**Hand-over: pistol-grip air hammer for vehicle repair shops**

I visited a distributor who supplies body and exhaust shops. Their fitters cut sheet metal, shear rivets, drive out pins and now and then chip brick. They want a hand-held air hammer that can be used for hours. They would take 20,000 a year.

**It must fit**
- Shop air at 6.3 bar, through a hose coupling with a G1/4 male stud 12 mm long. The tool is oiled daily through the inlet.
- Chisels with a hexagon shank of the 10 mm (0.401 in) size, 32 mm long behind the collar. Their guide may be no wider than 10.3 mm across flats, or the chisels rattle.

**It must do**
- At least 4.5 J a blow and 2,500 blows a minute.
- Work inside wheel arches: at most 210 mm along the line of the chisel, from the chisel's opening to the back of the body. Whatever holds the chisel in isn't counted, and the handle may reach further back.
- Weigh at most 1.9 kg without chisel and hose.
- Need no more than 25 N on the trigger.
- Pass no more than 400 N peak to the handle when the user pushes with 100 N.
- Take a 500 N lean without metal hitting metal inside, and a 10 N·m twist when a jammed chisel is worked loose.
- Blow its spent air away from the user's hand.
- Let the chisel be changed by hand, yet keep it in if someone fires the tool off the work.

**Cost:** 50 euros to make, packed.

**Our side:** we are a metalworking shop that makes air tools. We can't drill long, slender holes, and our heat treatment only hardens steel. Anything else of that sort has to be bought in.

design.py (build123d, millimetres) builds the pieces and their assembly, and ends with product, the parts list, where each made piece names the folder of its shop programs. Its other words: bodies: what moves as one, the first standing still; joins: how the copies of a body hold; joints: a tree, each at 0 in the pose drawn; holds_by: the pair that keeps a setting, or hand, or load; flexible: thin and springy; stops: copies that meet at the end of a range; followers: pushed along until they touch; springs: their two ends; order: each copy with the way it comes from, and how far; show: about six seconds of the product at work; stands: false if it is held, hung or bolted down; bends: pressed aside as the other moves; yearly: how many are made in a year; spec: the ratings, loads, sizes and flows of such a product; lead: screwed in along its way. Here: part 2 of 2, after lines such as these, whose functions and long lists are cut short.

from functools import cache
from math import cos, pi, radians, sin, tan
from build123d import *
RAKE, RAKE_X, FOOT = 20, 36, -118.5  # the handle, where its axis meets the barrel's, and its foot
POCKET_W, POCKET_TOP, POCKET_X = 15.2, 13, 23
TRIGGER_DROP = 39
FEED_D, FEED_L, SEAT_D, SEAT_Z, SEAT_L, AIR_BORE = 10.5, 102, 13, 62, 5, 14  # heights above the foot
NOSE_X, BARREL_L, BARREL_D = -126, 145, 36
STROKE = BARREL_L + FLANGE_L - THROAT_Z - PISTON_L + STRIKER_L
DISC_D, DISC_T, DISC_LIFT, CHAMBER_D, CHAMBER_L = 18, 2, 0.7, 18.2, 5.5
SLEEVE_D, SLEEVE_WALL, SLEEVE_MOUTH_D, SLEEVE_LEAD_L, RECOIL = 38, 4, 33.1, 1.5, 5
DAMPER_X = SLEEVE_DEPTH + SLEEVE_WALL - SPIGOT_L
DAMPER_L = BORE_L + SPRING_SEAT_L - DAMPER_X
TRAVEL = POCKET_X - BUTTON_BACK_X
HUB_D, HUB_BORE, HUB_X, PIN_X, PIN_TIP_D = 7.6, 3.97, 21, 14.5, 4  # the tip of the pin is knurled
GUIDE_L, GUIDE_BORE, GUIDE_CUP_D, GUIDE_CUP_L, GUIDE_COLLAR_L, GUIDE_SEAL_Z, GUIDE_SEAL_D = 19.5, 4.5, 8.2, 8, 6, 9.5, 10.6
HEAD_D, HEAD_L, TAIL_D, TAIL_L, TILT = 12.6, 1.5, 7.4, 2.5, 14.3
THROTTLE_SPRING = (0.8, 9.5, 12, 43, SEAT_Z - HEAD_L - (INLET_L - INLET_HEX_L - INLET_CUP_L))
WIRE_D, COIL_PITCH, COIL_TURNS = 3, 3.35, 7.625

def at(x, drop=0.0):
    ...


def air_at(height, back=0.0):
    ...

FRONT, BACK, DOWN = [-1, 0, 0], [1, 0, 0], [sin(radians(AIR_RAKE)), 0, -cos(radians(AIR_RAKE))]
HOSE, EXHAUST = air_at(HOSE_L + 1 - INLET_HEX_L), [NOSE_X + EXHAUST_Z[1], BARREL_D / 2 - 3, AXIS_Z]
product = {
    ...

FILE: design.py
    "springs": [
        {"copy": "Damping spring-1", "from": ["barrel", at(DAMPER_X)], "to": ["housing", at(DAMPER_X + DAMPER_L)]},
        {"copy": "Trigger spring-1", "from": ["trigger", at(HUB_X, TRIGGER_DROP)], "to": ["housing", at(POCKET_X + GUIDE_CUP_L, TRIGGER_DROP)]},
        {"copy": "Throttle spring-1", "from": ["housing", air_at(SEAT_Z - HEAD_L - THROTTLE_SPRING[-1])], "to": ["throttle", air_at(SEAT_Z - HEAD_L)]},
    ],

    "order": [
        {"put": ["Housing-1"]},
        {"put": ["Throttle seat-1"], "from": DOWN, "travel": 75},
        {"put": ["Grip-1"], "from": [sin(radians(RAKE)), 0, -cos(radians(RAKE))], "travel": 95},
        {"group": "trigger pin", "steps": [{"put": ["Trigger pin-1"]}, {"put": ["Pin O-ring-1"], "from": FRONT, "travel": 25}]},
        {"group": "trigger", "steps": [
            {"put": ["Trigger bushing-1"]},
            {"put": ["Bushing O-ring-1"], "from": BACK, "travel": 10},
            {"put": ["@trigger pin"], "from": BACK, "travel": 35},
            {"put": ["Trigger spring-1"], "from": FRONT, "travel": 22},
            {"put": ["Trigger button-1"], "from": FRONT, "travel": 12}]},
        {"put": ["@trigger"], "from": FRONT, "travel": 55},
        {"put": ["Cross pin-1"], "from": [0, -1, 0], "travel": 30},
        {"group": "throttle", "steps": [{"put": ["Throttle valve-1"]}, {"put": ["Throttle O-ring-1"], "from": [-v for v in DOWN], "travel": 20}]},
        {"put": ["@throttle"], "from": DOWN, "travel": 85},
        {"put": ["Throttle spring-1"], "from": DOWN, "travel": 65},
        {"group": "inlet", "steps": [{"put": ["Inlet bushing-1"]}, {"put": ["Inlet O-ring-1"], "from": [-v for v in DOWN], "travel": 20}]},
        {"put": ["@inlet"], "from": DOWN, "travel": 30},
        {"put": ["Wear ring-2"], "from": FRONT, "travel": 70},
        {"put": ["Sleeve O-ring-2"], "from": FRONT, "travel": 65},
        {"put": ["Sleeve O-ring-1"], "from": FRONT, "travel": 30},
        {"put": ["Wear ring-1"], "from": FRONT, "travel": 25},
        {"group": "sleeve", "steps": [{"put": ["Inner sleeve-1"]}, {"put": ["Buffer-1"], "from": BACK, "travel": 18}]},
        {"group": "valve", "steps": [
            {"put": ["Valve case-1"]},
            {"put": ["Valve dowel-1", "Valve dowel-2"], "from": BACK, "travel": 14},
            {"put": ["Valve disc-1"], "from": BACK, "travel": 12},
            {"put": ["Valve lid-1"], "from": BACK, "travel": 10}]},
        {"group": "barrel", "steps": [
            {"put": ["Barrel-1"]},
            {"put": ["Nose bushing-1"], "from": FRONT, "travel": 28},
            {"put": ["Cylinder liner-1"], "from": BACK, "travel": 115},
            {"put": ["Liner pin-1"], "from": [0, 1, 0], "travel": 10},
            {"put": ["Key ring-1"], "from": BACK, "travel": 45},
            {"put": ["Barrel O-ring-1"], "from": BACK, "travel": 18},
            {"put": ["Piston-1"], "from": BACK, "travel": 60},
            {"put": ["@valve"], "from": BACK, "travel": 10},
            {"put": ["@sleeve"], "from": BACK, "travel": 55}]},
        {"put": ["Damping spring-1"], "from": FRONT, "travel": 80},
        {"put": ["@barrel"], "from": FRONT, "travel": 75},
        {"put": ["Front buffer-1"], "from": FRONT, "travel": 112},
        {"put": ["Exhaust cover-1"], "from": FRONT, "travel": 130},
        {"put": ["Retainer-1"], "from": FRONT, "travel": 20, "lead": COIL_PITCH, "at": at(NOSE_X)},
    ],
    "show": [
        {"move": {"trigger": TRAVEL}, "seconds": 0.8},
        *[move for _ in range(4) for move in (
            {"move": {"piston": STROKE, "recoil": RECOIL}, "seconds": 0.4}, {"move": {"disc": DISC_LIFT}, "seconds": 0.1},
            {"move": {"piston": 0, "recoil": 0}, "seconds": 0.5}, {"move": {"disc": 0}, "seconds": 0.1})],
        {"move": {"trigger": 0}, "seconds": 0.8},
    ],
    "spec": {
        "grams": 1700,
        "mates": [["Inlet bushing-1", "G1/4"]],
        "loads": [{"in": "Housing-1", "bar": 6.3}, {"in": "Barrel-1", "bar": 6.3}, {"joint": "trigger", "newtons": 100}, {"joint": "recoil", "newtons": 500}],
        # Open to the exhaust only for the moment before the disc flips
        "flows": [{"of": "air", "bar": 6.3, "in": HOSE, "out": EXHAUST, "open": {"trigger": TRAVEL, "piston": STROKE}, "shut": {"trigger": 0, "piston": STROKE}}],
    },
}
